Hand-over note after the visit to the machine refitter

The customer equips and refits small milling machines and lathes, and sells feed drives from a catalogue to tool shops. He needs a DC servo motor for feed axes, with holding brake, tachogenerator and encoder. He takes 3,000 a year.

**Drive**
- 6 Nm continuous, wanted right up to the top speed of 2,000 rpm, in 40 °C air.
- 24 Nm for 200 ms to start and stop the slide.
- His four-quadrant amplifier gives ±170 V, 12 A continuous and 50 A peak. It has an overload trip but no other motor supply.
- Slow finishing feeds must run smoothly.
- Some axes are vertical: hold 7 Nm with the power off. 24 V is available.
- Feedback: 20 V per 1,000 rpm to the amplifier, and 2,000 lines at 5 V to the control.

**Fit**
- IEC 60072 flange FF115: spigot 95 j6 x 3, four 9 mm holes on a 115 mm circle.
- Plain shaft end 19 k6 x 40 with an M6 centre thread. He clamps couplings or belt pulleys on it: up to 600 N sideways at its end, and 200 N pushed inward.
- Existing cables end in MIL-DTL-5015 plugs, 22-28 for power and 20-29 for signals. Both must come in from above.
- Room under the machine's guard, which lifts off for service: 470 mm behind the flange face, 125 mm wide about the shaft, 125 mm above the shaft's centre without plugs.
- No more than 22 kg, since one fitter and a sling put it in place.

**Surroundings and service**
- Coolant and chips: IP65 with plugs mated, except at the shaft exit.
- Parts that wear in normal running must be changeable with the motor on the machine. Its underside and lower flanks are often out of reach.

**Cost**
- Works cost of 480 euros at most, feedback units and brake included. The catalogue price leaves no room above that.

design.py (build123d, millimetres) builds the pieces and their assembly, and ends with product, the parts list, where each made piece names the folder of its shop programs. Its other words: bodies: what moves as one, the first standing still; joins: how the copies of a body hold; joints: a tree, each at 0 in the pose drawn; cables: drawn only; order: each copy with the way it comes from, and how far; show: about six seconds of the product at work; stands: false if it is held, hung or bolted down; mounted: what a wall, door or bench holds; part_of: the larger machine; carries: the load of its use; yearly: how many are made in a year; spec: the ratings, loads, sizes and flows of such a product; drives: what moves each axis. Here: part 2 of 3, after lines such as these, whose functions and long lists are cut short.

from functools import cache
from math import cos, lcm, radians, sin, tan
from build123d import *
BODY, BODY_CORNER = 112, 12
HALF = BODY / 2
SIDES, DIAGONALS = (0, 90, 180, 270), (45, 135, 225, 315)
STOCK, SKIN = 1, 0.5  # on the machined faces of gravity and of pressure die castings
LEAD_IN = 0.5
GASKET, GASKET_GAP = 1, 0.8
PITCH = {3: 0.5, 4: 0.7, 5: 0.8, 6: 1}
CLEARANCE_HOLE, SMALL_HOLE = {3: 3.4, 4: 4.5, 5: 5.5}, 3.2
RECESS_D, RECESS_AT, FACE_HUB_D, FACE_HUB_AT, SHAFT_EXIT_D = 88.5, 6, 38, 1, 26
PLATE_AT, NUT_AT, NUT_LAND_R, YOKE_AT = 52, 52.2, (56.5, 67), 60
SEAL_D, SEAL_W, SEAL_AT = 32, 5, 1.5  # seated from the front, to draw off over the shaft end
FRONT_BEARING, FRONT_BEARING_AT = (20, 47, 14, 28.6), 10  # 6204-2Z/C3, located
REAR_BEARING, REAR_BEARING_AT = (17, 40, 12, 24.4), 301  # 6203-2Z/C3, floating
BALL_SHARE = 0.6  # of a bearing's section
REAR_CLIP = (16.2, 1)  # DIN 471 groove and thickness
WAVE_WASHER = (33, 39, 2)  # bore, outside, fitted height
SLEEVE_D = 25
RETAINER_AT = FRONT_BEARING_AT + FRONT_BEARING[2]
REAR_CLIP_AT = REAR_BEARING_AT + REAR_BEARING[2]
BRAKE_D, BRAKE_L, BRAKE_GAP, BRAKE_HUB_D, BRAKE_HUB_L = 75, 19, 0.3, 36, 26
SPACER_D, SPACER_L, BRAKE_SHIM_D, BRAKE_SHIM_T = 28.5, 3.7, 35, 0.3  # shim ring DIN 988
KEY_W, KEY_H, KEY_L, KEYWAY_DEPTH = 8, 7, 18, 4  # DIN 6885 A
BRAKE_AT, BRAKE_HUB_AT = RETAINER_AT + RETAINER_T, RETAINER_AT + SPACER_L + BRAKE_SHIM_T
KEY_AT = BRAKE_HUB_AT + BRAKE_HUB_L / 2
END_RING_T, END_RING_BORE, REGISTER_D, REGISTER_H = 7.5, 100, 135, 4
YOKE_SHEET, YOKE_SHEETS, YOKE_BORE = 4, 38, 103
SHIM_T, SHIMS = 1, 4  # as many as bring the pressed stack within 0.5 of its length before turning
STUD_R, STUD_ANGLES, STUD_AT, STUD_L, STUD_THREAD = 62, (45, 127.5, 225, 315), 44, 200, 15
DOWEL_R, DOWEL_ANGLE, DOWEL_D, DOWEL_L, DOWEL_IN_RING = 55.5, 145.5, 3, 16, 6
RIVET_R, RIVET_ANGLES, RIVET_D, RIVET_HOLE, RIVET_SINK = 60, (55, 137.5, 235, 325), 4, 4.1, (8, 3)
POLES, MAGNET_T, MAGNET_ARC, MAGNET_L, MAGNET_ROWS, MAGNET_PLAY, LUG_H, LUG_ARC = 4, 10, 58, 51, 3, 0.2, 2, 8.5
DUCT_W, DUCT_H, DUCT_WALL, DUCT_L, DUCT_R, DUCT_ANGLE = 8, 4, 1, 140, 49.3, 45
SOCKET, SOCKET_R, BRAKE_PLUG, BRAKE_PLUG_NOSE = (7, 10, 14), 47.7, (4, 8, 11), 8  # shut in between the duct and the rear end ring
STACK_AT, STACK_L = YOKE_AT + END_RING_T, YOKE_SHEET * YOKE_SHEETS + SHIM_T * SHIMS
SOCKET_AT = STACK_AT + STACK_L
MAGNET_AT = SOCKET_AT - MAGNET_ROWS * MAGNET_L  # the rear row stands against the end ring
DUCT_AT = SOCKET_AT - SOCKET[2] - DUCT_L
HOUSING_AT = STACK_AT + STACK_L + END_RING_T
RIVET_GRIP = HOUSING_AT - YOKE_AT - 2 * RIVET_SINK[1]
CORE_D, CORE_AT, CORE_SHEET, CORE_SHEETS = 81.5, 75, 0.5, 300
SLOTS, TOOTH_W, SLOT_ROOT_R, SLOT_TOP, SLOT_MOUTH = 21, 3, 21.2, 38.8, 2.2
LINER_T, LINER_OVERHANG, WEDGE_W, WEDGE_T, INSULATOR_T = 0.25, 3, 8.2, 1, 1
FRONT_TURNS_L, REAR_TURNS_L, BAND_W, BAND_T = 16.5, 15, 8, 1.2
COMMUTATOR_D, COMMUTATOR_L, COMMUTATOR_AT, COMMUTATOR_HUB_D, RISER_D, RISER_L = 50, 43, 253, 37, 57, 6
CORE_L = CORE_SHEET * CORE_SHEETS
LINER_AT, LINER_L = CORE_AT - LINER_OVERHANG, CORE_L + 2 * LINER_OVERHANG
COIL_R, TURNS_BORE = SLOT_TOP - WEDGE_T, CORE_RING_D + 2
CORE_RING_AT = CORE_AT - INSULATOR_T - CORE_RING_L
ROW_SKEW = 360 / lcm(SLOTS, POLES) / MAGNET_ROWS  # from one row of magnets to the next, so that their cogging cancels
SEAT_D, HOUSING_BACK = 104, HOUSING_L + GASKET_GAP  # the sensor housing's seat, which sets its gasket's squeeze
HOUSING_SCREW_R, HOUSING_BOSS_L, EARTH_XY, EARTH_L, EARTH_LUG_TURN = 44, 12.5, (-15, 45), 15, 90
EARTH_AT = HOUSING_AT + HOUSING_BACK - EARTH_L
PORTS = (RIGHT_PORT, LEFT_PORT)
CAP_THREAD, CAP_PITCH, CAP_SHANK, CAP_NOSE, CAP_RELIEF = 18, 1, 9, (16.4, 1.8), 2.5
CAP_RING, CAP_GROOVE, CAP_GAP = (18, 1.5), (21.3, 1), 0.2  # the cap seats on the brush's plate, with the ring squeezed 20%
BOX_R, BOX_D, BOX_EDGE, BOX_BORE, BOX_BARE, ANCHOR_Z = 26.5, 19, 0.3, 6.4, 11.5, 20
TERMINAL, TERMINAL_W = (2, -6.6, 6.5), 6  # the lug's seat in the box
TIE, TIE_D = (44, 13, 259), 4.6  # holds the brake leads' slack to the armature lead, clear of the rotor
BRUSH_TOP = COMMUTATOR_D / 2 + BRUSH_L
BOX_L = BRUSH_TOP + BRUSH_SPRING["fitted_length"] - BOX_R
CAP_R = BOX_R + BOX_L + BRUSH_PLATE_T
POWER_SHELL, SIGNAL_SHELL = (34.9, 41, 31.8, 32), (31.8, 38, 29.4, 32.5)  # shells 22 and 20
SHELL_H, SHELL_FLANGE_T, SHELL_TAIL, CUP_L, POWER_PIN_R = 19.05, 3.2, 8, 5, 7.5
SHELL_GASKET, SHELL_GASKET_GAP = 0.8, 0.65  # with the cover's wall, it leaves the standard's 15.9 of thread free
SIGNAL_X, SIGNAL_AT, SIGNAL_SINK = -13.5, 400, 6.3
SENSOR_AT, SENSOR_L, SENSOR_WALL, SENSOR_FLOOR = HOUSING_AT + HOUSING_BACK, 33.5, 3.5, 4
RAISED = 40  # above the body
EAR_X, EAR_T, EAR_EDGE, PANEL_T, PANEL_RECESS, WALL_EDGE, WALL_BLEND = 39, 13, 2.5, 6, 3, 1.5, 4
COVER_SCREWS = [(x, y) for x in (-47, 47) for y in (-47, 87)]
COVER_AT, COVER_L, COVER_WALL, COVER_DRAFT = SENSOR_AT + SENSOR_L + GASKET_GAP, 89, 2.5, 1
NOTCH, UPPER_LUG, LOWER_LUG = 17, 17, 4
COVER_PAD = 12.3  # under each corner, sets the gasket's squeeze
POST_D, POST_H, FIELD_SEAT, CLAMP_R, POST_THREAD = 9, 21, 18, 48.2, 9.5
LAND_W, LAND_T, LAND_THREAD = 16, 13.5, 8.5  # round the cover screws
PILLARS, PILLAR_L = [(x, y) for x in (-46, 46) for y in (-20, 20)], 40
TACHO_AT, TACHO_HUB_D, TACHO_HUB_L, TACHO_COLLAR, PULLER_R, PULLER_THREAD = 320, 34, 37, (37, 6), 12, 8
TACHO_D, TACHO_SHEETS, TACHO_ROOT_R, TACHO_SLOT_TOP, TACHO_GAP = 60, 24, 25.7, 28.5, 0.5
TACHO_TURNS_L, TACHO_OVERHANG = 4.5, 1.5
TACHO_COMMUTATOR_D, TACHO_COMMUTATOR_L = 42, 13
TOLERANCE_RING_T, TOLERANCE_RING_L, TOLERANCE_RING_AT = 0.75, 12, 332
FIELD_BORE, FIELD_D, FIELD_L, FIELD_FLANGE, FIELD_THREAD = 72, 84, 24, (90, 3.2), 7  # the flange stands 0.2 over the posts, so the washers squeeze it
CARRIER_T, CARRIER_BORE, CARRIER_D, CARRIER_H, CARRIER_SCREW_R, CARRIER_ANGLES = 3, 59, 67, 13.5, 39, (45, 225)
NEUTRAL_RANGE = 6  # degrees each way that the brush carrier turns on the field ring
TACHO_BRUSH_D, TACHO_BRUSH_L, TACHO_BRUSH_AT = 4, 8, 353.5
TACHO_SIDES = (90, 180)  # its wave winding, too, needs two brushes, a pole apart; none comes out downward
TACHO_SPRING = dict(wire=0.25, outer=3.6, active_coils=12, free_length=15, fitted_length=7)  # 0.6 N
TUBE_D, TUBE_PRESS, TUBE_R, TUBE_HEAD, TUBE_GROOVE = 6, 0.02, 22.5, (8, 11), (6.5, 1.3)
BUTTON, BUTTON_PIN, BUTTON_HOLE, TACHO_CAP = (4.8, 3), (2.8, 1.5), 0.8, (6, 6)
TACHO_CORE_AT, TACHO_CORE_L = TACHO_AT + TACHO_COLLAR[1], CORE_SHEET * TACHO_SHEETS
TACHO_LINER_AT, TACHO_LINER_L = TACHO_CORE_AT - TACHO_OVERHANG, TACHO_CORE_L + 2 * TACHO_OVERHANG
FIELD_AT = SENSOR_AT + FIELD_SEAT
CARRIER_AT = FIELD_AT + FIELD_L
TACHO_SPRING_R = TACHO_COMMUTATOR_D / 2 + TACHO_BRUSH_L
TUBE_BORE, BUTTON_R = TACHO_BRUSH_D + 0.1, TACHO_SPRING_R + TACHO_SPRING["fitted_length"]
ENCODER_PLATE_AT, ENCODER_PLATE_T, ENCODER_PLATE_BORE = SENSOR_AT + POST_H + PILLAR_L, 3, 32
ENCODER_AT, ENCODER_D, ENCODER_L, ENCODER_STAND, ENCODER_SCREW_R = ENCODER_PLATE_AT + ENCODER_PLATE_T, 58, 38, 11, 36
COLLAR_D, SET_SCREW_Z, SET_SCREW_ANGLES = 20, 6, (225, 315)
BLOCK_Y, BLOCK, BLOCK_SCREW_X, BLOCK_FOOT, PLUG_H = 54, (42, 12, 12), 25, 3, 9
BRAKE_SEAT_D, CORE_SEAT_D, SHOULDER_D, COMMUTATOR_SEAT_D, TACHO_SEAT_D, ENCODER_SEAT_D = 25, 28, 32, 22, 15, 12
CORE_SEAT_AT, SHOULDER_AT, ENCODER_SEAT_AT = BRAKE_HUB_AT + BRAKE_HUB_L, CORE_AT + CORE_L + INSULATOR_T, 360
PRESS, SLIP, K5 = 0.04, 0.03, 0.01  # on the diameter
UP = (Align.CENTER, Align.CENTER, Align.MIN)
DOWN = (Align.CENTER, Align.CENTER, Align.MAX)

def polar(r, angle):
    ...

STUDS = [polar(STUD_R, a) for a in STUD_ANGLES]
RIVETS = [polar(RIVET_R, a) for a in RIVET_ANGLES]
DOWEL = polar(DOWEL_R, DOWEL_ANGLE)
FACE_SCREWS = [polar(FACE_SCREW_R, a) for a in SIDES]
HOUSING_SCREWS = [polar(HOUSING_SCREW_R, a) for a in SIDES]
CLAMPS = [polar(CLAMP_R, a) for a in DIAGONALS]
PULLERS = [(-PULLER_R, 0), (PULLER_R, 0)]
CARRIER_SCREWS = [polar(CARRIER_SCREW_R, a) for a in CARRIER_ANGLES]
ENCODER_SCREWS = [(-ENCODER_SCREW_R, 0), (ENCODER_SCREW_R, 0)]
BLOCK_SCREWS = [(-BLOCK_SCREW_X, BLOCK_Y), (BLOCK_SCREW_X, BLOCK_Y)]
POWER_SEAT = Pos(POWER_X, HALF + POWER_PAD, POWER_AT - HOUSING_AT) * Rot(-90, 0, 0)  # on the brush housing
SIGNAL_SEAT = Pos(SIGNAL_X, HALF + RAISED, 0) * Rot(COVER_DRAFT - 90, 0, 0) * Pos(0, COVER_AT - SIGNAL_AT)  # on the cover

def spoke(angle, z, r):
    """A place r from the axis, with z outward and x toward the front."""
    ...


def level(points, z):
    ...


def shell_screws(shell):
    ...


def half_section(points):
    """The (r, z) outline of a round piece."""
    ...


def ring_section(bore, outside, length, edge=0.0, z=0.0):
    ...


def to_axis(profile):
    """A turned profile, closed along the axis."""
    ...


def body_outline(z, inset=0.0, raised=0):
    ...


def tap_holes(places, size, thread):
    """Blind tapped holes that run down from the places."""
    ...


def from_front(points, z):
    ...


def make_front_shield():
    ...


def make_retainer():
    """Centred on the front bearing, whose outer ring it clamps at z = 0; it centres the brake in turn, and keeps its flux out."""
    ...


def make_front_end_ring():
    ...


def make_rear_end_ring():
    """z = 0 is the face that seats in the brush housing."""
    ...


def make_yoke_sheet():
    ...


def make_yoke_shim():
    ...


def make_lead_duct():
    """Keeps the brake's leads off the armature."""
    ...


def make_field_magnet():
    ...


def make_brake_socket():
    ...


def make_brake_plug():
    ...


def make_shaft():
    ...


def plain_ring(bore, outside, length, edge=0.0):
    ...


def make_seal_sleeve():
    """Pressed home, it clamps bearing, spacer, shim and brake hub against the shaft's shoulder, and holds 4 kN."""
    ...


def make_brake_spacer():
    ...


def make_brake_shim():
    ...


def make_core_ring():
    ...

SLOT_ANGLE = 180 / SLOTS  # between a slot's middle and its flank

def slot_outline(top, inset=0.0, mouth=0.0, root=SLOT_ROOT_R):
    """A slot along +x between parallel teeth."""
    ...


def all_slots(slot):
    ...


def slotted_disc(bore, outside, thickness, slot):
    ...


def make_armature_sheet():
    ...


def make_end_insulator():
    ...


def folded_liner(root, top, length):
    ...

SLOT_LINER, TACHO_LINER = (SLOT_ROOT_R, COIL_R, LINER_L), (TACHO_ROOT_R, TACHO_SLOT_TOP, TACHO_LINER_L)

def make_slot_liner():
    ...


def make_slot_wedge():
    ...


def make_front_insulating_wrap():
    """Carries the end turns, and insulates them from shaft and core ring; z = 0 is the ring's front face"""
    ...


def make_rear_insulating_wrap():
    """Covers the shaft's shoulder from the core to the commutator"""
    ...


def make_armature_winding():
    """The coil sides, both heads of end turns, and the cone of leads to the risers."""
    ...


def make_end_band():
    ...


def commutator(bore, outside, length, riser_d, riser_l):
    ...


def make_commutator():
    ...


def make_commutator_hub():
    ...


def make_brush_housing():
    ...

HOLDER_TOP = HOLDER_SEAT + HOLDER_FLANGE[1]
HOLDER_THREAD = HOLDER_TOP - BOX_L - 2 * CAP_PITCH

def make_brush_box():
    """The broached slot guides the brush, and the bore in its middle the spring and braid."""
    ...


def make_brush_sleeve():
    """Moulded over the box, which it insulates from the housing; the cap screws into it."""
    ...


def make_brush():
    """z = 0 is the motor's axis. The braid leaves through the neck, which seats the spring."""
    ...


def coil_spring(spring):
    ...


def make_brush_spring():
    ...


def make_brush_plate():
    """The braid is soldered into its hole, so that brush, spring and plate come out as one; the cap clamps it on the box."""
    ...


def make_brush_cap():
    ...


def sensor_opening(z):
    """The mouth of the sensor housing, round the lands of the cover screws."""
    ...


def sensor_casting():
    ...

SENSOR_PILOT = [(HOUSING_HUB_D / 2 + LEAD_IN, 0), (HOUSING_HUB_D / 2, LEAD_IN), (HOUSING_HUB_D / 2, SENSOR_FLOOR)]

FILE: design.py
FIELD_RECESS = [(FIELD_FLANGE[0] / 2 + 0.3, POST_H), (FIELD_FLANGE[0] / 2, POST_H - 0.3), (FIELD_FLANGE[0] / 2, FIELD_SEAT)]


def make_sensor_housing():
    with BuildPart() as housing:
        add(sensor_casting())
        Box(2 * BODY, 2 * BODY, SENSOR_L, align=UP, mode=Mode.INTERSECT)
        revolve(to_axis(SENSOR_PILOT), mode=Mode.SUBTRACT)
        revolve(to_axis(FIELD_RECESS), mode=Mode.SUBTRACT)
        with Locations(*HOUSING_SCREWS):
            Hole(CLEARANCE_HOLE[5] / 2, SENSOR_FLOOR)
        tap_holes(level(CLAMPS + PILLARS, POST_H), 4, POST_THREAD)
        tap_holes(level(COVER_SCREWS[::2], SENSOR_L), 4, LAND_THREAD)
        with Locations(*level(COVER_SCREWS[1::2], SENSOR_L)):  # tapped through the ears, outside the gasket
            Hole(4 / 2, EAR_T)
    return housing.part


def cover_outline(inset):
    with BuildSketch() as outline:
        with Locations((0, RAISED / 2)):
            Rectangle(BODY - 2 * inset, BODY + RAISED - 2 * inset)
            with GridLocations(BODY, BODY + RAISED, 2, 2):
                RectangleRounded(2 * (NOTCH + inset), 2 * (NOTCH + inset), 3 + inset, mode=Mode.SUBTRACT)
        rim = [v for v in outline.vertices() if abs(v.X) > HALF - inset - 0.1 or abs(v.Y - RAISED / 2) > HALF + RAISED / 2 - inset - 0.1]
        fillet(rim, 4.5 - inset / 2)
    return outline.sketch


def cover_pads(size, z=0.0):
    """A square on each corner of the cover, size in from both sides."""
    with BuildSketch(Plane.XY.offset(z)) as pads:
        with Locations((0, RAISED / 2)):
            with GridLocations(BODY, BODY + RAISED, 2, 2):
                RectangleRounded(2 * size, 2 * size, 0.5)
    return pads.sketch


@cache
def cover_casting():
    with BuildPart() as casting:
        extrude(cover_outline(0), COVER_L, taper=COVER_DRAFT)
        fillet(casting.edges().group_by(Axis.Z)[-1], 2)
        with BuildPart():  # screw lugs in the notches, tall above and low below
            extrude(body_outline(0, raised=RAISED), UPPER_LUG, taper=COVER_DRAFT)
            with Locations((0, -HALF, LOWER_LUG)):
                Box(BODY, BODY, UPPER_LUG, align=UP, mode=Mode.SUBTRACT)
        extrude(body_outline(0, raised=RAISED), -SKIN)
        extrude(cover_pads(COVER_PAD + SKIN, -SKIN) & body_outline(-SKIN, raised=RAISED), GASKET_GAP, dir=(0, 0, -1))
        with BuildPart(mode=Mode.SUBTRACT) as room:
            extrude(cover_outline(COVER_WALL), COVER_L - COVER_WALL, taper=COVER_DRAFT)
            fillet(room.edges().group_by(Axis.Z)[-1], 1)
            extrude(cover_outline(COVER_WALL), -SKIN)
        with Locations(*level(COVER_SCREWS[1::2], LOWER_LUG)):
            Cone(4.4, 5, UPPER_LUG - LOWER_LUG, align=UP, mode=Mode.SUBTRACT)
    return casting.part


def make_cover():
    with BuildPart() as cover:
        add(cover_casting())
        split(bisect_by=Plane.XY.offset(-GASKET_GAP))
        with Locations((0, RAISED / 2)):  # the gasket's face, between the pads
            Box(BODY - 2 * COVER_PAD, 2 * BODY, GASKET_GAP, align=DOWN, mode=Mode.SUBTRACT)
            Box(2 * BODY, BODY + RAISED - 2 * COVER_PAD, GASKET_GAP, align=DOWN, mode=Mode.SUBTRACT)
        with Locations(*level(COVER_SCREWS, LOWER_LUG)):
            Hole(CLEARANCE_HOLE[4] / 2, LOWER_LUG + GASKET_GAP)
        with Locations(SIGNAL_SEAT):
            Hole(SIGNAL_SHELL[3] / 2, COVER_WALL + 1)
            with Locations(*shell_screws(SIGNAL_SHELL)):
                CounterSinkHole(CLEARANCE_HOLE[3] / 2, SIGNAL_SINK / 2, COVER_WALL + 1, 90)
    return cover.part


def make_housing_gasket():
    with BuildPart() as gasket:
        extrude(body_outline(0, 0.6), GASKET)
        extrude(body_outline(0, HALF - SEAT_D / 2 - 0.3), GASKET, mode=Mode.SUBTRACT)
    return gasket.part


def make_cover_gasket():
    with BuildPart() as gasket:
        extrude(body_outline(0, 0.2, RAISED), GASKET)
        extrude(sensor_opening(0), GASKET, mode=Mode.SUBTRACT)
        extrude(cover_pads(COVER_PAD + 0.2), GASKET, mode=Mode.SUBTRACT)
    return gasket.part


def shell_flange(shell, bore, screw_hole):
    with BuildSketch() as flange:
        RectangleRounded(shell[1], shell[1], 4)
        Circle(bore / 2, mode=Mode.SUBTRACT)
        with Locations(*shell_screws(shell)):
            Circle(screw_hole / 2, mode=Mode.SUBTRACT)
    return flange.sketch


def shell_gasket(shell):
    with BuildPart() as gasket:
        extrude(shell_flange(shell, shell[3], SMALL_HOLE), SHELL_GASKET)
    return gasket.part


def make_power_gasket():
    return shell_gasket(POWER_SHELL)


def make_signal_gasket():
    return shell_gasket(SIGNAL_SHELL)


def receptacle(shell, screw_hole):
    """z = 0 is the underside of the flange; the coupling thread is 18 UNEF."""
    r, top, pitch = shell[0] / 2, SHELL_FLANGE_T + SHELL_H, 25.4 / 18
    root, turns = r - 0.5, 11
    crests = [p for k in range(turns) for p in ((root, top - k * pitch), (r, top - (k + 0.5) * pitch))]
    with BuildPart() as body:
        revolve(half_section([(r - 3, top), *crests, (root, top - turns * pitch), (root, 0), (r - 2, 0), (r - 2, -SHELL_TAIL), (r - 3, -SHELL_TAIL)]))
        extrude(shell_flange(shell, 2 * r - 6, screw_hole), SHELL_FLANGE_T)
        with Locations((0, r - 3, SHELL_FLANGE_T + 2)):  # polarising key
            Box(2, 2.4, SHELL_H - 4, align=UP)
    return body.part


def contact_insert(shell, pins, pin_d):
    with BuildPart() as insert:
        with Locations((0, 0, -SHELL_TAIL)):
            Cylinder(shell[0] / 2 - 3, SHELL_TAIL + SHELL_FLANGE_T + 2, align=UP)
        with Locations(*level(pins, -SHELL_TAIL - CUP_L)):
            Cylinder(pin_d / 2, CUP_L + SHELL_TAIL + SHELL_H - 2, align=UP)
    return insert.part


POWER_PINS = [polar(POWER_PIN_R, 30 + 60 * k) for k in range(6)] + [(0, 0)]
SIGNAL_PINS = [polar(9.5, 30 * k) for k in range(12)] + [polar(4.5, 90 * k) for k in range(4)] + [(0, 0)]


def make_power_receptacle():
    return receptacle(POWER_SHELL, SMALL_HOLE)


def make_power_contacts():
    return contact_insert(POWER_SHELL, POWER_PINS, 2.4)


def make_signal_receptacle():
    return receptacle(SIGNAL_SHELL, 3)


def make_signal_contacts():
    return contact_insert(SIGNAL_SHELL, SIGNAL_PINS, 1.6)


# Tachogenerator

TACHO_HUB_OUTSIDE = [(TACHO_HUB_D / 2 - LEAD_IN, TACHO_HUB_L), ((TACHO_HUB_D + PRESS) / 2, TACHO_HUB_L - 1),
                     ((TACHO_HUB_D + PRESS) / 2, TACHO_COLLAR[1]), (TACHO_COLLAR[0] / 2, TACHO_COLLAR[1]), (TACHO_COLLAR[0] / 2, 0)]
FIELD_OUTSIDE = [(FIELD_D / 2 - 0.3, FIELD_L), (FIELD_D / 2, FIELD_L - 0.3), (FIELD_D / 2, FIELD_FLANGE[1]),
                 (FIELD_FLANGE[0] / 2 - SLIP, FIELD_FLANGE[1]), (FIELD_FLANGE[0] / 2 - SLIP, 0)]


def chamfered_bore(d, length):
    return [(d / 2 + LEAD_IN, 0), (d / 2, LEAD_IN), (d / 2, length - LEAD_IN), (d / 2 + LEAD_IN, length)]


def make_tacho_hub():
    with BuildPart() as hub:
        revolve(half_section(TACHO_HUB_OUTSIDE + chamfered_bore(TACHO_SEAT_D, TACHO_HUB_L)))
        tap_holes(level(PULLERS, TACHO_HUB_L), 5, PULLER_THREAD)
    return hub.part


def tacho_slot(inset=0.0, mouth=0.0):
    return slot_outline(TACHO_SLOT_TOP - inset, inset, mouth, TACHO_ROOT_R)


def make_tacho_sheet():
    return slotted_disc(TACHO_HUB_D, TACHO_D, CORE_SHEET, tacho_slot(mouth=SLOT_MOUTH))


def make_tacho_insulator():
    return slotted_disc(TACHO_COLLAR[0] + 0.3, 2 * TACHO_SLOT_TOP, INSULATOR_T, tacho_slot())


def make_tacho_liner():
    return folded_liner(*TACHO_LINER)


def make_tacho_winding():
    with BuildPart() as winding:
        extrude(all_slots(tacho_slot(LINER_T)), TACHO_LINER_L)
        for z in (-TACHO_TURNS_L, TACHO_LINER_L):
            revolve(ring_section(TACHO_COLLAR[0] + 3, 2 * TACHO_SLOT_TOP + 1, TACHO_TURNS_L, LEAD_IN, z))
    return winding.part


def make_tacho_commutator():
    return commutator(TACHO_HUB_D, TACHO_COMMUTATOR_D, TACHO_COMMUTATOR_L, TACHO_COMMUTATOR_D + 4, 3)


def make_tolerance_ring():
    with BuildPart() as ring:
        revolve(ring_section(TACHO_SEAT_D - 2 * TOLERANCE_RING_T - PRESS, TACHO_SEAT_D + PRESS, TOLERANCE_RING_L), revolution_arc=350)
    return ring.part


def make_tacho_field_ring():
    with BuildPart() as ring:
        revolve(half_section(FIELD_OUTSIDE + chamfered_bore(FIELD_BORE, FIELD_L)))
        tap_holes(level(CARRIER_SCREWS, FIELD_L), 3, FIELD_THREAD)
    return ring.part


def make_tacho_magnet():
    """Its edges are skewed by one slot, against ripple."""
    face = TACHO_D / 2 + TACHO_GAP
    near, far = (polar(face, MAGNET_ARC / 2 + way * SLOT_ANGLE)[1] for way in (-1, 1))
    with BuildPart() as magnet:
        revolve(ring_section(2 * face, FIELD_BORE - 0.05, TACHO_CORE_L))
        with BuildSketch(Plane.YZ):
            Polygon((-far, 0), (near, 0), (far, TACHO_CORE_L), (-near, TACHO_CORE_L), align=None)
        extrude(amount=FIELD_BORE, mode=Mode.INTERSECT)
    return magnet.part


CARRIER_LIP, CARRIER_RIM = 1.5, FIELD_D + 2
TUBE_SEAT_R, TUBE_SPOT_D = CARRIER_D / 2 - 0.5, TUBE_HEAD[0] + 0.3


def make_tacho_carrier():
    """z = 0 lies on the field ring, and the lip pilots in its bore; the slots let the brushes be set to neutral."""
    inner, outer, lip = CARRIER_BORE / 2, CARRIER_D / 2, FIELD_BORE / 2 - 0.1
    with BuildPart() as carrier:
        revolve(half_section([(inner + 0.2, 0), (lip - 2, 0), (lip - 2, -CARRIER_LIP), (lip - LEAD_IN, -CARRIER_LIP), (lip, LEAD_IN - CARRIER_LIP),
                              (lip, 0), (CARRIER_RIM / 2, 0), (CARRIER_RIM / 2, CARRIER_T), (outer, CARRIER_T), (outer - 0.2, CARRIER_H), (inner, CARRIER_H)]))
        with BuildSketch():
            with BuildLine(mode=Mode.PRIVATE):
                travel = CenterArc((0, 0), CARRIER_SCREW_R, -NEUTRAL_RANGE, 2 * NEUTRAL_RANGE)
            for angle in CARRIER_ANGLES:
                SlotArc(travel, CLEARANCE_HOLE[3], rotation=angle)
        extrude(amount=CARRIER_T, mode=Mode.SUBTRACT)
        with Locations(*[spoke(a, TACHO_BRUSH_AT - CARRIER_AT, TUBE_SEAT_R + 1) for a in TACHO_SIDES]):
            CounterBoreHole(TUBE_D / 2, TUBE_SPOT_D / 2, 1, 8)
    return carrier.part


TUBE_NECK = TUBE_SEAT_R - TUBE_R
TUBE_L, TUBE_GROOVE_Z, TUBE_SOCKET = TUBE_NECK + TUBE_HEAD[1], TUBE_NECK + 1, TUBE_SEAT_R + TUBE_HEAD[1] - BUTTON_R
TUBE_THREAD = TUBE_SOCKET - 1.5 * PITCH[TACHO_CAP[0]]
TUBE_PROFILE = [(TUBE_D / 2 - 0.3, 0), ((TUBE_D + TUBE_PRESS) / 2, LEAD_IN), ((TUBE_D + TUBE_PRESS) / 2, TUBE_NECK), (TUBE_HEAD[0] / 2, TUBE_NECK),
                (TUBE_HEAD[0] / 2, TUBE_L)]
BUTTON_PROFILE = [(BUTTON_PIN[0] / 2 - 0.3, -BUTTON_PIN[1]), (BUTTON_PIN[0] / 2, 0.3 - BUTTON_PIN[1]), (BUTTON_PIN[0] / 2, 0),
                  (BUTTON[0] / 2, 0), (BUTTON[0] / 2, BUTTON[1])]


def make_tacho_holder():
    """A brass tube, tapped for its cap; the lead is soldered into the groove."""
    with BuildPart() as holder:
        revolve(to_axis(TUBE_PROFILE))
        revolve(ring_section(TUBE_GROOVE[0], TUBE_HEAD[0], TUBE_GROOVE[1], z=TUBE_GROOVE_Z), mode=Mode.SUBTRACT)
        with Locations((0, 0, TUBE_L)):
            CounterBoreHole(TUBE_BORE / 2, (TACHO_CAP[0] - PITCH[TACHO_CAP[0]]) / 2, TUBE_SOCKET)
            Hole(TACHO_CAP[0] / 2, TUBE_THREAD)
    return holder.part


def make_tacho_button():
    """Ends the brush's pigtail, which lets it out by 4 and no further; the cap clamps it on the holder's shoulder."""
    with BuildPart() as button:
        revolve(to_axis(BUTTON_PROFILE))
        Hole(BUTTON_HOLE / 2)
    return button.part


def make_tacho_brush():
    with BuildPart() as brush:
        Cylinder(TACHO_BRUSH_D / 2, TACHO_BRUSH_L, align=UP)
    return brush.part


def make_tacho_spring():
    return coil_spring(TACHO_SPRING)


# Encoder and terminal block

def encoder_plate_outline():
    with BuildSketch() as outline:
        Rectangle(2 * PILLARS[-1][0] + 11, 2 * PILLARS[-1][1] + 12)
        Rectangle(2 * BLOCK_SCREW_X + 12, BLOCK_Y + 7, align=(Align.CENTER, Align.MIN))
        fillet(outline.vertices(), 5)
    return outline.sketch


def make_encoder_plate():
    with BuildPart() as plate:
        extrude(encoder_plate_outline(), ENCODER_PLATE_T)
        Hole(ENCODER_PLATE_BORE / 2)
        with Locations(*PILLARS):
            Hole(CLEARANCE_HOLE[4] / 2)
        with Locations(*ENCODER_SCREWS, *BLOCK_SCREWS):
            Hole(3 / 2)
    return plate.part


def make_encoder():
    """The case on the two spring legs of its stator coupling; z = 0 lies on the plate."""
    leg = ENCODER_SCREW_R - 5
    with BuildPart() as encoder:
        revolve(ring_section(COLLAR_D - 3.8, ENCODER_D, ENCODER_L, 1, ENCODER_STAND))
        with BuildSketch(Plane.XZ):
            Polygon((leg, 0), (leg + 10, 0), (leg + 10, 0.6), (leg + 0.6, 0.6), (leg + 0.6, ENCODER_STAND), (leg - 12, ENCODER_STAND),
                    (leg - 12, ENCODER_STAND - 0.6), (leg, ENCODER_STAND - 0.6), align=None)
            mirror(about=Plane.YZ)
        extrude(amount=6, both=True)
        with Locations(*ENCODER_SCREWS):
            Hole(SMALL_HOLE / 2)
    return encoder.part


def make_encoder_shaft():
    with BuildPart() as shaft:
        revolve(ring_section(ENCODER_SEAT_D, COLLAR_D, 8, 0.3, SET_SCREW_Z - 4))
        revolve(ring_section(ENCODER_SEAT_D, COLLAR_D - 4, ENCODER_L + 3, z=SET_SCREW_Z))
        with Locations(*[spoke(a, SET_SCREW_Z, COLLAR_D / 2) for a in SET_SCREW_ANGLES]):
            Hole(3 / 2, 5)
    return shaft.part


def plug_nose(z, play):
    """The keyed outline by which the plug enters the terminal block."""
    with BuildSketch(Plane.XY.offset(z)) as nose:
        Rectangle(BLOCK[0] - 4 - play, BLOCK[1] - 4 - play)
        chamfer(nose.vertices().group_by(Axis.Y)[-1], 2)
    return nose.sketch


def make_terminal_block():
    with BuildPart() as block:
        Box(*BLOCK, align=UP)
        Box(2 * BLOCK_SCREW_X + 8, BLOCK[1], BLOCK_FOOT, align=UP)
        extrude(plug_nose(BLOCK[2], 0), -6, mode=Mode.SUBTRACT)
        with GridLocations(2 * BLOCK_SCREW_X, 0, 2, 1):
            Hole(SMALL_HOLE / 2)
    return block.part


def make_harness_plug():
    with BuildPart() as plug:
        Box(*BLOCK[:2], PLUG_H, align=UP)
        extrude(plug_nose(0, 0), -5.5)
    return plug.part


# Standard parts

def inner_ring(bearing):
    bore, outside, width, shoulder = bearing
    with BuildPart() as ring:
        revolve(ring_section(bore, shoulder, width, LEAD_IN))
        with Locations((0, 0, width / 2)):  # raceway
            Torus((bore + outside) / 4, BALL_SHARE * (outside - bore) / 4 + 0.05, mode=Mode.SUBTRACT)
    return ring.part


def outer_ring(bearing):
    """With its shields and its row of balls."""
    bore, outside, width, shoulder = bearing
    with BuildPart() as ring:
        revolve(ring_section(shoulder + 0.1, outside, width, LEAD_IN))
        with Locations((0, 0, width / 2)):
            Torus((bore + outside) / 4, BALL_SHARE * (outside - bore) / 4)
    return ring.part


def make_front_bearing_inner():
    return inner_ring(FRONT_BEARING)


def make_front_bearing_outer():
    return outer_ring(FRONT_BEARING)


def make_rear_bearing_inner():
    return inner_ring(REAR_BEARING)


def make_rear_bearing_outer():
    return outer_ring(REAR_BEARING)


def circlip(groove, thickness):
    with BuildPart() as clip:
        with BuildSketch():
            with Locations((-0.5, 0)):
                Circle(groove / 2 + 2)
            with Locations(polar(groove / 2 + 2, 16), polar(groove / 2 + 2, -16)):
                Circle(2)
                Circle(0.9, mode=Mode.SUBTRACT)
            Circle(groove / 2, mode=Mode.SUBTRACT)
            Rectangle(groove, 2, align=(Align.MIN, Align.CENTER), mode=Mode.SUBTRACT)
        extrude(amount=thickness)
    return clip.part


def make_rear_circlip():
    return circlip(*REAR_CLIP)


def make_wave_washer():
    """Three waves, at the fitted height."""
    bore, outside, height = WAVE_WASHER
    with BuildPart() as washer:
        revolve(ring_section(bore, outside, height))
        for k in range(6):
            face, trough = (0, height - 0.4) if k % 2 else (height, 0.4)
            with BuildSketch(Plane.YZ.rotated((0, 0, 60 * k))):
                Polygon((-13.5, face), (13.5, face), (3, trough), (-3, trough), align=None)
            extrude(amount=outside, dir=polar(1, 60 * k), mode=Mode.SUBTRACT)
    return washer.part


def make_shaft_seal():
    lip, outside = SLEEVE_D / 2, SEAL_D / 2 + 0.05
    with BuildPart() as seal:
        revolve(half_section([(lip + 0.7, 0), (outside, 0), (outside, SEAL_W), (outside - 1, SEAL_W), (outside - 1, 1.2), (lip + 1.5, 1.2),
                              (lip + 1.2, SEAL_W - 0.7), (lip - 0.1, SEAL_W - 1), (lip - 0.1, SEAL_W - 2)]))
    return seal.part


def make_cap_o_ring():
    with BuildPart() as ring:
        Torus(sum(CAP_RING) / 2, CAP_RING[1] / 2)
    return ring.part


def make_brake_body():
    with BuildPart() as body:
        revolve(ring_section(BRAKE_HUB_D + 2, BRAKE_D, BRAKE_L, LEAD_IN))
        revolve(ring_section(BRAKE_D - 24, BRAKE_D - 10, 1, z=BRAKE_L - 1), mode=Mode.SUBTRACT)  # potted coil between the poles
        tap_holes(from_front(FACE_SCREWS, 0), 4, 10)
    return body.part


def make_brake_disc():
    """The keyed hub with its armature disc, released."""
    disc = BRAKE_AT + BRAKE_L + BRAKE_GAP - BRAKE_HUB_AT
    with BuildPart() as hub:
        revolve(ring_section(BRAKE_SEAT_D, BRAKE_HUB_D, BRAKE_HUB_L, LEAD_IN))
        revolve(ring_section(BRAKE_HUB_D + 6, BRAKE_D, 4, z=disc))
        revolve(ring_section(BRAKE_HUB_D - 2, BRAKE_D - 12, BRAKE_HUB_L - disc - 4.5, z=disc + 4))
        with Locations((0, BRAKE_SEAT_D / 2 - KEYWAY_DEPTH)):
            Box(KEY_W + 0.02, KEY_H + 0.3, BRAKE_HUB_L, align=(Align.CENTER, Align.MIN, Align.MIN), mode=Mode.SUBTRACT)
    return hub.part


def make_key():
    with BuildPart() as key:
        with BuildSketch():
            SlotOverall(KEY_L, KEY_W)
        extrude(amount=KEY_H)
    return key.part


def cap_screw(size, length):
    """ISO 4762."""
    head, socket = {3: (5.5, 2.5), 4: (7, 3), 5: (8.5, 4)}[size]
    edge = size / 10
    with BuildPart() as screw:
        revolve(to_axis([(size / 2 - edge, -length), (size / 2, edge - length), (size / 2, 0), (head / 2, 0), (head / 2, size - edge), (head / 2 - edge, size)]))
        with BuildSketch(Plane.XY.offset(size)):
            RegularPolygon(socket / 2, 6, major_radius=False)
        extrude(amount=-0.55 * size, mode=Mode.SUBTRACT)
    return screw.part


def button_screw(length):
    """ISO 7380 M3."""
    with BuildPart() as screw:
        with BuildSketch(Plane.XZ):
            with BuildLine():
                rim = Polyline((1.3, 1.65), (0, 1.65), (0, -length), (1.2, -length), (1.5, 0.3 - length), (1.5, 0), (2.85, 0), (2.85, 0.3))
                RadiusArc(rim @ 1, rim @ 0, -3)
            make_face()
        revolve()
        with BuildSketch(Plane.XY.offset(0.6)):
            RegularPolygon(1, 6, major_radius=False)
        extrude(amount=2, mode=Mode.SUBTRACT)
    return screw.part


def pin(d, length, align=UP):
    with BuildPart() as rod:
        Cylinder(d / 2, length, align=align)
        chamfer(rod.edges().filter_by(GeomType.CIRCLE), d / 10)
    return rod.part


def make_face_screw():
    return cap_screw(4, 30)


def make_housing_screw():
    return cap_screw(5, 14)


def make_cover_screw():
    return cap_screw(4, 12)


def make_short_screw():
    return cap_screw(4, 8)


def make_small_screw():
    return cap_screw(3, 8)


def make_block_screw():
    return cap_screw(3, 6)


def make_power_screw():
    return button_screw(10)


def make_signal_screw():
    """ISO 7047 M3 x 8: raised countersunk, so that the plug's nut runs down past it."""
    with BuildPart() as screw:
        with BuildSketch(Plane.XZ):
            with BuildLine():
                rim = Polyline((0, 0.7), (0, -8), (1.2, -8), (1.5, -7.7), (1.5, 1.5 - SIGNAL_SINK / 2), (2.75, 2.75 - SIGNAL_SINK / 2), (2.75, 0))
                RadiusArc(rim @ 1, rim @ 0, -6)
            make_face()
        revolve()
        with BuildSketch(Plane.XY.offset(-0.8)):
            Rectangle(3, 0.7)
            Rectangle(0.7, 3)
        extrude(amount=2, mode=Mode.SUBTRACT)
    return screw.part


def make_encoder_screw():
    return button_screw(4)


def set_screw(size, length):
    """ISO 4026."""
    with BuildPart() as screw:
        add(pin(size, length, DOWN))
        with BuildSketch():
            RegularPolygon(size / 4, 6, major_radius=False)
        extrude(amount=-size / 2, mode=Mode.SUBTRACT)
    return screw.part


def make_set_screw():
    return set_screw(3, 4)


def make_tacho_cap():
    return set_screw(*TACHO_CAP)


WASHER_D, WASHER_T, BONDED_SEAL_T, LOCK_WASHER_T, SPRING_WASHER_T = 9, 0.8, 1, 0.5, 1
CARRIER_WASHER_T = 0.5
LUG_T, LUG_L, LUG_BARREL = 0.8, 13, 2.3


def make_washer():
    return plain_ring(4.3, WASHER_D, WASHER_T)


def make_carrier_washer():
    return plain_ring(3.2, 7, CARRIER_WASHER_T)


def make_face_washer():
    return plain_ring(4.9, 8.6, BONDED_SEAL_T)


def make_earth_washer():
    return plain_ring(4.3, 8, LOCK_WASHER_T)


def make_terminal_washer():
    return plain_ring(3.1, 5.6, SPRING_WASHER_T)


def make_stud():
    return pin(5, STUD_L, DOWN)

def make_dowel():
    return pin(DOWEL_D, DOWEL_L)


def hex_nut(size, flats, height):
    """ISO 4032."""
    with BuildPart() as nut:
        with BuildSketch():
            RegularPolygon(flats / 2, 6, major_radius=False)
        extrude(amount=height)
        corner, edge = 0.59 * flats, size / 10
        revolve(half_section([(size / 2, 0), (flats / 2, 0), (corner, edge), (corner, height - edge), (flats / 2, height), (size / 2, height)]),
                mode=Mode.INTERSECT)
    return nut.part


def make_nut():
    return hex_nut(5, 8, 4.7)


def solid_rivet(d, grip):
    head, height = 0.875 * d, 0.6 * d
    with BuildPart() as rivet:
        with BuildSketch(Plane.XZ):
            with BuildLine():
                shank = Polyline((head, 0), (d / 2, 0), (d / 2, -grip), (head, -grip))
                axis = Line((0, -grip - height), (0, height))
                RadiusArc(shank @ 1, axis @ 0, 0.95 * d)
                RadiusArc(axis @ 1, shank @ 0, 0.95 * d)
            make_face()
        revolve()
    return rivet.part


def make_rivet():
    return solid_rivet(RIVET_D, RIVET_GRIP)


def make_pillar():
    with BuildPart() as pillar:
        with BuildSketch():
            RegularPolygon(3.5, 6, major_radius=False, rotation=30)
        extrude(amount=PILLAR_L)
        Cylinder(2, 8, align=DOWN)
        tap_holes([(0, 0, PILLAR_L)], 4, 8)
    return pillar.part


def ring_terminal(bore, outside):
    with BuildPart() as lug:
        with BuildSketch():
            Circle(outside / 2)
            Rectangle(4, LUG_L, align=(Align.CENTER, Align.MAX))
            Circle(bore / 2, mode=Mode.SUBTRACT)
        extrude(amount=LUG_T)
        with Locations((0, -LUG_L, LUG_BARREL)):
            Cylinder(2.2, 6, rotation=(90, 0, 0), align=DOWN)
    return lug.part


def make_earth_lug():
    return ring_terminal(4.3, 8)


def make_brush_lug():
    return ring_terminal(3.2, 5.8)


def make_cable_tie():
    with BuildPart() as tie:
        with BuildSketch():
            Circle(TIE_D / 2 + 1)
            Rectangle(TIE_D / 2 + 4, 4.5, align=(Align.MIN, Align.CENTER))
            Circle(TIE_D / 2, mode=Mode.SUBTRACT)
        extrude(amount=1.25, both=True)
    return tie.part


# Places in the product

MOTOR = Plane(origin=(0, 0, HALF), x_dir=(-1, 0, 0), z_dir=(0, 1, 0)).location


def on_axis(station, angle=0):
    return MOTOR * Pos(0, 0, station) * Rot(0, 0, angle)


def stacked(station, pitch, count):
    return [on_axis(station + k * pitch) for k in range(count)]


def rearward(points, station):
    return [MOTOR * Pos(x, y, station) for x, y in points]


def forward(points, station):
    return [MOTOR * place for place in from_front(points, station)]


def at_slots(station):
    return [on_axis(station, 2 * SLOT_ANGLE * k) for k in range(SLOTS)]


def at_brushes(r):
    return [MOTOR * spoke(angle, station, r) for angle, station in PORTS]


def at_terminals(height=0.0):
    return [box * Pos(TERMINAL) * Rot(0, 90, 0) * Pos(0, 0, height) for box in at_brushes(BOX_R)]


def at_tacho_brushes(r):
    return [MOTOR * spoke(angle, TACHO_BRUSH_AT, r) for angle in TACHO_SIDES]


SQUEEZE, SHELL_SQUEEZE = (GASKET - GASKET_GAP) / 2, (SHELL_GASKET - SHELL_GASKET_GAP) / 2
MAGNET_PLACES = [on_axis(MAGNET_AT + k * MAGNET_L, a + (k - 1) * ROW_SKEW) for k in range(MAGNET_ROWS) for a in SIDES]
BRAKE_SOCKET = on_axis(SOCKET_AT, DUCT_ANGLE) * Pos(SOCKET_R, 0)
POWER_FLANGE = on_axis(HOUSING_AT) * POWER_SEAT * Pos(0, 0, SHELL_GASKET_GAP)
EARTH_LUG = forward([EARTH_XY], EARTH_AT)[0] * Rot(0, 0, EARTH_LUG_TURN)
SIGNAL_WALL = on_axis(COVER_AT) * SIGNAL_SEAT
SIGNAL_FLANGE = SIGNAL_WALL * Pos(0, 0, -COVER_WALL - SHELL_GASKET_GAP - SHELL_FLANGE_T)

if __name__ == "__main__":
    def copies(piece, places):
        return [place * piece for place in places]

    assembly = Compound(children=[
        on_axis(0) * make_front_shield(),  # Front shield-1
        on_axis(SEAL_AT) * make_shaft_seal(),  # Shaft seal-1
        on_axis(FRONT_BEARING_AT) * make_front_bearing_outer(),  # Front bearing outer-1
        on_axis(RETAINER_AT) * make_retainer(),  # Retainer-1
        on_axis(BRAKE_AT) * make_brake_body(),  # Brake body-1
        *copies(make_face_washer(), forward(FACE_SCREWS, RECESS_AT)),  # Face washer
        *copies(make_face_screw(), forward(FACE_SCREWS, RECESS_AT - BONDED_SEAL_T)),  # Face screw

        on_axis(YOKE_AT) * make_front_end_ring(),  # Front end ring-1
        *copies(make_yoke_sheet(), stacked(STACK_AT, YOKE_SHEET, YOKE_SHEETS)),  # Yoke sheet
        *copies(make_yoke_shim(), stacked(STACK_AT + YOKE_SHEET * YOKE_SHEETS, SHIM_T, SHIMS)),  # Yoke shim
        on_axis(HOUSING_AT) * make_rear_end_ring(),  # Rear end ring-1
        *copies(make_field_magnet(), MAGNET_PLACES),  # Field magnet
        on_axis(DUCT_AT, DUCT_ANGLE) * Pos(DUCT_R, 0) * make_lead_duct(),  # Lead duct-1
        BRAKE_SOCKET * make_brake_socket(),  # Brake socket-1
        BRAKE_SOCKET * make_brake_plug(),  # Brake plug-1
        *copies(make_rivet(), forward(RIVETS, YOKE_AT + RIVET_SINK[1])),  # Rivet
        *copies(make_dowel(), forward([DOWEL], YOKE_AT + DOWEL_IN_RING) + rearward([DOWEL], HOUSING_AT - DOWEL_IN_RING)),  # Dowel
        *copies(make_stud(), forward(STUDS, STUD_AT)),  # Stud
        *copies(make_nut(), forward(STUDS, NUT_AT)),  # Nut

        on_axis(0) * make_shaft(),  # Shaft-1
        on_axis(0) * make_seal_sleeve(),  # Seal sleeve-1
        on_axis(FRONT_BEARING_AT) * make_front_bearing_inner(),  # Front bearing inner-1
        on_axis(RETAINER_AT) * make_brake_spacer(),  # Brake spacer-1
        on_axis(RETAINER_AT + SPACER_L) * make_brake_shim(),  # Brake shim-1
        MOTOR * spoke(90, KEY_AT, BRAKE_SEAT_D / 2 - KEYWAY_DEPTH) * make_key(),  # Key-1
        on_axis(BRAKE_HUB_AT) * make_brake_disc(),  # Brake disc-1
        on_axis(CORE_RING_AT) * make_core_ring(),  # Core ring-1
        on_axis(CORE_RING_AT) * make_front_insulating_wrap(),  # Front insulating wrap-1
        on_axis(SHOULDER_AT) * make_rear_insulating_wrap(),  # Rear insulating wrap-1
        *copies(make_end_insulator(), [on_axis(CORE_AT + CORE_L), on_axis(CORE_AT - INSULATOR_T)]),  # End insulator
        *copies(make_armature_sheet(), stacked(CORE_AT + CORE_L - CORE_SHEET, -CORE_SHEET, CORE_SHEETS)),  # Armature sheet
        *copies(make_slot_liner(), at_slots(LINER_AT)),  # Slot liner
        *copies(make_slot_wedge(), [slot * Pos(COIL_R + WEDGE_T / 2, 0) for slot in at_slots(LINER_AT)]),  # Slot wedge
        on_axis(LINER_AT) * make_armature_winding(),  # Armature winding-1
        *copies(make_end_band(), [on_axis(LINER_AT - BAND_W), on_axis(LINER_AT + LINER_L)]),  # End band
        on_axis(COMMUTATOR_AT) * make_commutator(),  # Commutator-1
        on_axis(COMMUTATOR_AT) * make_commutator_hub(),  # Commutator hub-1
        on_axis(REAR_BEARING_AT) * make_rear_bearing_inner(),  # Rear bearing inner-1
        on_axis(REAR_CLIP_AT) * make_rear_circlip(),  # Rear circlip-1

        on_axis(HOUSING_AT) * make_brush_housing(),  # Brush housing-1
        on_axis(REAR_BEARING_AT) * make_rear_bearing_outer(),  # Rear bearing outer-1
        on_axis(REAR_CLIP_AT) * make_wave_washer(),  # Wave washer-1
        *copies(make_brush_sleeve(), at_brushes(BOX_R)),  # Brush sleeve
        *copies(make_brush_box(), at_brushes(BOX_R)),  # Brush box
        *copies(make_brush_lug(), at_terminals()),  # Brush lug
        *copies(make_terminal_washer(), at_terminals(LUG_T)),  # Terminal washer
        *copies(make_small_screw(), at_terminals(LUG_T + SPRING_WASHER_T)),  # Terminal screw
        *copies(make_brush(), at_brushes(0)),  # Brush
        *copies(make_brush_spring(), at_brushes(BRUSH_TOP)),  # Brush spring
        *copies(make_brush_plate(), at_brushes(BOX_R + BOX_L)),  # Brush plate
        *copies(make_cap_o_ring(), at_brushes(CAP_R + CAP_SHANK - (CAP_GROOVE[1] + CAP_GAP) / 2)),  # Cap O ring
        *copies(make_brush_cap(), at_brushes(CAP_R)),  # Brush cap
        MOTOR * Pos(TIE) * Rot(90, 0, 0) * Rot(0, 0, 90) * make_cable_tie(),  # Cable tie-1
        EARTH_LUG * make_earth_lug(),  # Earth lug-1
        *copies(make_earth_washer(), forward([EARTH_XY], EARTH_AT - LUG_T)),  # Earth washer
        *copies(make_short_screw(), forward([EARTH_XY], EARTH_AT - LUG_T - LOCK_WASHER_T)),  # Earth screw
        POWER_FLANGE * Pos(0, 0, SHELL_SQUEEZE - SHELL_GASKET) * make_power_gasket(),  # Power gasket-1
        POWER_FLANGE * make_power_receptacle(),  # Power receptacle-1
        POWER_FLANGE * make_power_contacts(),  # Power contacts-1
        *copies(make_power_screw(), [POWER_FLANGE * Pos(x, y, SHELL_FLANGE_T) for x, y in shell_screws(POWER_SHELL)]),  # Power screw

        on_axis(SENSOR_AT + SQUEEZE - GASKET) * make_housing_gasket(),  # Housing gasket-1
        on_axis(SENSOR_AT) * make_sensor_housing(),  # Sensor housing-1
        *copies(make_housing_screw(), rearward(HOUSING_SCREWS, SENSOR_AT + SENSOR_FLOOR)),  # Housing screw
        on_axis(TOLERANCE_RING_AT) * make_tolerance_ring(),  # Tolerance ring-1
        on_axis(TACHO_AT) * make_tacho_hub(),  # Tacho hub-1
        *copies(make_tacho_sheet(), stacked(TACHO_CORE_AT, CORE_SHEET, TACHO_SHEETS)),  # Tacho sheet
        *copies(make_tacho_insulator(), [on_axis(TACHO_CORE_AT - INSULATOR_T), on_axis(TACHO_CORE_AT + TACHO_CORE_L)]),  # Tacho insulator
        *copies(make_tacho_liner(), at_slots(TACHO_LINER_AT)),  # Tacho liner
        on_axis(TACHO_LINER_AT) * make_tacho_winding(),  # Tacho winding-1
        on_axis(TACHO_LINER_AT + TACHO_LINER_L + TACHO_TURNS_L) * make_tacho_commutator(),  # Tacho commutator-1
        on_axis(FIELD_AT) * make_tacho_field_ring(),  # Tacho field ring-1
        *copies(make_tacho_magnet(), [on_axis(TACHO_CORE_AT, a) for a in SIDES]),  # Tacho magnet
        *copies(make_washer(), rearward(CLAMPS, FIELD_AT + FIELD_FLANGE[1])),  # Clamp washer
        *copies(make_short_screw(), rearward(CLAMPS, FIELD_AT + FIELD_FLANGE[1] + WASHER_T)),  # Clamp screw
        on_axis(CARRIER_AT) * make_tacho_carrier(),  # Tacho carrier-1
        *copies(make_carrier_washer(), rearward(CARRIER_SCREWS, CARRIER_AT + CARRIER_T)),  # Carrier washer
        *copies(make_small_screw(), rearward(CARRIER_SCREWS, CARRIER_AT + CARRIER_T + CARRIER_WASHER_T)),  # Carrier screw
        *copies(make_tacho_holder(), at_tacho_brushes(TUBE_R)),  # Tacho holder
        *copies(make_tacho_brush(), at_tacho_brushes(TACHO_COMMUTATOR_D / 2)),  # Tacho brush
        *copies(make_tacho_spring(), at_tacho_brushes(TACHO_SPRING_R)),  # Tacho spring
        *copies(make_tacho_button(), at_tacho_brushes(BUTTON_R)),  # Tacho button
        *copies(make_tacho_cap(), at_tacho_brushes(BUTTON_R + BUTTON[1] + TACHO_CAP[1])),  # Tacho cap

        *copies(make_pillar(), rearward(PILLARS, SENSOR_AT + POST_H)),  # Pillar
        on_axis(ENCODER_PLATE_AT) * make_encoder_plate(),  # Encoder plate-1
        *copies(make_short_screw(), rearward(PILLARS, ENCODER_AT)),  # Plate screw
        on_axis(ENCODER_AT) * make_encoder(),  # Encoder-1
        on_axis(ENCODER_AT) * make_encoder_shaft(),  # Encoder shaft-1
        *copies(make_set_screw(), [MOTOR * spoke(a, ENCODER_AT + SET_SCREW_Z, (COLLAR_D - SLIP) / 2) for a in SET_SCREW_ANGLES]),  # Set screw
        *copies(make_encoder_screw(), rearward(ENCODER_SCREWS, ENCODER_AT + 0.6)),  # Encoder screw
        *copies(make_terminal_block(), rearward([(0, BLOCK_Y)], ENCODER_AT)),  # Terminal block
        *copies(make_block_screw(), rearward(BLOCK_SCREWS, ENCODER_AT + BLOCK_FOOT)),  # Block screw
        *copies(make_harness_plug(), rearward([(0, BLOCK_Y)], ENCODER_AT + BLOCK[2])),  # Harness plug

        on_axis(COVER_AT + SQUEEZE - GASKET) * make_cover_gasket(),  # Cover gasket-1
        on_axis(COVER_AT) * make_cover(),  # Cover-1
        *copies(make_cover_screw(), rearward(COVER_SCREWS, COVER_AT + LOWER_LUG)),  # Cover screw
        SIGNAL_FLANGE * Pos(0, 0, SHELL_FLANGE_T - SHELL_SQUEEZE) * make_signal_gasket(),  # Signal gasket-1
        SIGNAL_FLANGE * make_signal_receptacle(),  # Signal receptacle-1
        SIGNAL_FLANGE * make_signal_contacts(),  # Signal contacts-1
        *copies(make_signal_screw(), [SIGNAL_WALL * Pos(x, y) for x, y in shell_screws(SIGNAL_SHELL)]),  # Signal screw
    ])


# The product

FRONT, REAR, TOP = [0, -1, 0], [0, 1, 0], [0, 0, 1]
GREY = "#a09fb0 paint"


def every(name, count=4):
    return [f"{name}-{k + 1}" for k in range(count)]


def made(name, material, finish, **more):
    return {name: {"folder": name.lower().replace(" ", "_"), "material": material, "finish": finish, **more}}


def bought(name, material, finish, grams, **more):
    return {"bought": name, "material": material, "finish": finish, "grams": grams, **more}


def thread(size, start, end, male=False, pitch=None):
    return {"male": male, "d": size, "pitch": pitch or PITCH[size], "from": start, "to": end}


def outward(angle):
    x, y = polar(1, angle)
    return [-x, 0, y]


def put(names, way, travel):
    return {"put": [names] if isinstance(names, str) else names, "from": way, "travel": travel}


def into_yoke(name, angle):
    return {"put": [name], "path": [[-3 * v for v in outward(angle)], [0, STACK_L + 2 * END_RING_T, 0]]}


def wound(name):
    return {"put": [name], "in_place": "wound"}


def group(name, first, *steps):
    return {"group": name, "steps": [{"put": [first]}, *steps]}


def wire(d, colour, *route):
    """A lead on the stator, through (point, direction) pairs in the motor's frame."""
    return {"d": d, "finish": colour, "through": [["stator", [-x, z, HALF + y], [-u, w, v]] for (x, y, z), (u, v, w) in route]}


ENCODER = "hollow-shaft incremental encoder 58 mm, 2000 lines, 5 V 0.2 A"
COMMUTATOR = "moulded commutator, 63 bars"
POWER = "MIL-DTL-5015 box receptacle connector MS3102 22-28P, 7 pins, 500 V 23 A"
SIGNAL = "MIL-DTL-5015 box receptacle connector MS3102 20-29P, 17 pins, tapped flange"

PIECES = {
    **made("Front shield", "aluminium A356", "aluminium", inside=GREY),  # bare on the flange face, painted behind it
    **made("Retainer", "aluminium 6061-T6", "aluminium"),
    **made("Front end ring", "aluminium A380", GREY),
    **made("Rear end ring", "aluminium A380", GREY),
    **made("Yoke sheet", "steel DC01", GREY),  # the riveted stack is resin-sealed, and painted with the finished motor
    **made("Yoke shim", "steel DC01", GREY),
    **made("Lead duct", "phenolic laminate", "#b9a648 plastic"),
    **made("Shaft", "steel C45", "steel"),
    **made("Seal sleeve", "bearing steel 100Cr6", "steel"),
    **made("Brake spacer", "stainless steel 303", "stainless steel"),
    **made("Core ring", "free-cutting steel 11SMnPb30", "steel"),
    **made("Armature sheet", "electrical steel M400-50A", "steel"),  # the strip comes with an insulating coat on both faces
    **made("End insulator", "PET", "#e8e0c4 plastic"),  # class F polyester laminate
    **made("Slot liner", "PET", "#e8e0c4 plastic"),  # aramid-faced film
    **made("Slot wedge", "phenolic laminate", "#b9a648 plastic"),
    **made("Brush housing", "aluminium A356", GREY, threads=[thread(5, [x, y, 0], [x, y, STUD_THREAD]) for x, y in STUDS]),
    **made("Brush sleeve", "PBT-GF30 V0", "black plastic",
           threads=[thread(CAP_THREAD, [0, 0, HOLDER_TOP - CAP_GROOVE[1]], [0, 0, HOLDER_TOP - HOLDER_THREAD], pitch=CAP_PITCH)]),
    **made("Brush box", "brass C360", "brass"),
    **made("Brush plate", "brass C260", "brass"),
    **made("Brush spring", "stainless steel 304", "stainless steel"),
    **made("Brush cap", "bakelite", "#a9a8b6 plastic",
           threads=[thread(CAP_THREAD, [0, 0, CAP_SHANK - CAP_RELIEF], [0, 0, CAP_NOSE[1]], True, CAP_PITCH)]),
    **made("Housing gasket", "rubber NBR", "black rubber"),
    **made("Sensor housing", "aluminium A380", GREY),
    **made("Tacho hub", "free-cutting steel 11SMnPb30", "steel"),
    **made("Tacho sheet", "electrical steel M400-50A", "steel"),  # from the same coated strip
    **made("Tacho insulator", "PET", "#e8e0c4 plastic"),  # class F polyester laminate
    **made("Tacho liner", "PET", "#e8e0c4 plastic"),  # aramid-faced film
    **made("Tacho field ring", "mild steel S235", "zinc steel"),
    **made("Tacho carrier", "PBT-GF30 V0", "#5d8fb8 plastic"),
    **made("Tacho holder", "brass C360", "brass"),
    **made("Tacho button", "brass C360", "brass"),
    **made("Tacho spring", "stainless steel 304", "stainless steel"),
    **made("Encoder plate", "galvanised steel DX51D", "zinc steel"),
    **made("Cover gasket", "rubber NBR", "black rubber"),
    **made("Cover", "aluminium A380", GREY),
    "Field magnet": bought("ferrite arc magnet for the motor's stator, 0.41 T", "ferrite", "#3a3a3e plastic", 116),
    "Armature winding": bought("enamelled copper wire 1.18 mm, class F, wound as the motor's rotor coil, 170 V 9.9 A", "copper", "copper", 1960),
    "End band": bought("resin-glass banding tape", "glass fibre", "#7fae5a plastic", 4),
    "Front insulating wrap": bought("glass-fabric insulating tape 12 mm, class F", "glass fibre", "#e8e0c4 plastic", 10),
    "Rear insulating wrap": bought("glass-fabric insulating tape 25 mm, class F", "glass fibre", "#e8e0c4 plastic", 11),
    "Commutator": bought(COMMUTATOR, "copper", "copper", 330),
    "Commutator hub": bought(COMMUTATOR, "bakelite", "#4a2c1c plastic", 55),
    "Brush": bought("electrographite brush 5 x 16 x 20 with copper braid", "graphite", "#2c2c2e plastic", 4),
    "Tacho magnet": bought("alnico 8 arc magnet, 0.85 T, 120 kA/m", "alnico", "#55565a plastic", 15),
    "Tacho winding": bought("enamelled copper wire 0.2 mm, wound as the tachogenerator's coil", "copper", "copper", 76),
    "Tacho commutator": bought("moulded tachogenerator commutator, 63 silvered bars", "copper", "copper", 40),
    "Tacho brush": bought("silver-graphite brush 4 x 8 with pigtail", "graphite", "#2c2c2e plastic", 0.4),
    "Tolerance ring": bought("tolerance ring 15 x 12", "spring steel", "steel", 1.2, flexible=True),
    "Brake body": bought("permanent-magnet holding brake 24 V 18 W, 8 Nm: magnet body", "steel", "zinc steel", 450,
                         threads=[thread(4, [x, y, 0], [x, y, 10]) for x, y in FACE_SCREWS]),
    "Brake disc": bought("keyed hub with friction disc for that brake", "steel", "blackened steel", 245),
    "Brake shim": bought("shim ring DIN 988 25 x 35 x 0.3", "steel", "steel", 1.1),
    "Brake socket": bought("keyed socket with crimp contacts, 2 poles, 250 V 5 A", "PA6", "white plastic", 1.2),
    "Brake plug": bought("keyed plug with crimp contacts, 2 poles, 250 V 5 A", "PA6", "white plastic", 0.8),
    "Encoder": bought(ENCODER, "aluminium", "aluminium", 240),
    "Encoder shaft": bought(ENCODER, "stainless steel", "stainless steel", 38,
                            threads=[thread(3, [*polar(COLLAR_D / 2, a), SET_SCREW_Z], [*polar(ENCODER_SEAT_D / 2, a), SET_SCREW_Z]) for a in SET_SCREW_ANGLES]),
    "Terminal block": bought("plug-in terminal block, 12 poles, 160 V 8 A", "PA6", "#3f8f4f plastic", 12),
    "Harness plug": bought("keyed plug, 12 poles, 160 V 8 A", "PA6", "#3f8f4f plastic", 9),
    "Power receptacle": bought(POWER, "aluminium", "brass", 32),  # zinc plating with yellow trivalent passivation
    "Power contacts": bought(POWER, "bakelite", "black plastic", 24),
    "Signal receptacle": bought(SIGNAL, "aluminium", "#d9cfae paint", 27,  # zinc plating with pale trivalent passivation
                                threads=[thread(3, [x, y, SHELL_FLANGE_T], [x, y, 0]) for x, y in shell_screws(SIGNAL_SHELL)]),
    "Signal contacts": bought(SIGNAL, "bakelite", "black plastic", 20),
    "Power gasket": bought("flange gasket for MIL-DTL-5015 shell 22", "rubber NBR", "black rubber", 1),
    "Signal gasket": bought("flange gasket for MIL-DTL-5015 shell 20", "rubber NBR", "black rubber", 1),
    "Front bearing inner": {"bought": "BEARING 6204"},
    "Front bearing outer": {"bought": "BEARING 6204"},
    "Rear bearing inner": {"bought": "BEARING 6203"},
    "Rear bearing outer": {"bought": "BEARING 6203"},
    "Rear circlip": bought("circlip DIN 471 for a 17 shaft", "spring steel", "blackened steel", 0.9, flexible=True),
    "Wave washer": bought("wave washer 33 x 39, free height 3.5", "spring steel", "blackened steel", 1.2),
    "Shaft seal": bought("radial shaft seal 25 x 32 x 5", "rubber FKM", "black rubber", 3),
    "Cap O ring": {"bought": f"ORING {CAP_RING[0]}x{CAP_RING[1]}"},
    "Key": bought("parallel key DIN 6885 A 8 x 7 x 18", "steel C45", "steel", 7),
    "Pillar": bought("hexagon pillar M4 x 40, male and female", "steel", "zinc steel", 13,
                     threads=[thread(4, [0, 0, 0], [0, 0, -8], True), thread(4, [0, 0, PILLAR_L], [0, 0, PILLAR_L - 8])]),
    "Earth lug": bought("ring terminal DIN 46234 for M4", "copper", "tin", 1),
    "Brush lug": bought("ring terminal DIN 46234 for M3", "copper", "tin", 0.8),
    "Stud": {"bought": f"ROD M5x{STUD_L}", "finish": GREY},  # class 8.8, threaded at its ends only
    "Nut": {"bought": "ISO4032 M5", "finish": GREY},
    "Rivet": {"bought": f"RIVET {RIVET_D}x{RIVET_GRIP:g}"},
    "Dowel": {"bought": f"ISO2338 {DOWEL_D}x{DOWEL_L}"},
    "Face washer": bought("bonded sealing washer 4.9 x 8.6 x 1, NBR lip", "steel", "blackened steel", 0.3),
    "Earth washer": bought("serrated lock washer DIN 6798 A 4.3", "spring steel", "zinc steel", 0.15),
    "Cable tie": bought("heat-stabilised cable tie 2.5 mm", "PA6", "black plastic", 0.2, flexible=True),
    "Terminal washer": bought("spring washer DIN 7980 for M3", "spring steel", "zinc steel", 0.1),
    "Clamp washer": {"bought": "ISO7089 M4"},
    "Carrier washer": {"bought": "ISO7089 M3"},
    "Face screw": {"bought": "ISO4762 M4x30", "finish": "brass"},  # yellow zinc
    "Housing screw": {"bought": "ISO4762 M5x14"},
    "Cover screw": {"bought": "ISO4762 M4x12"},
    "Earth screw": {"bought": "ISO4762 M4x8"},
    "Clamp screw": {"bought": "ISO4762 M4x8"},
    "Plate screw": {"bought": "ISO4762 M4x8"},
    "Carrier screw": {"bought": "ISO4762 M3x8"},
    "Block screw": {"bought": "ISO4762 M3x6"},
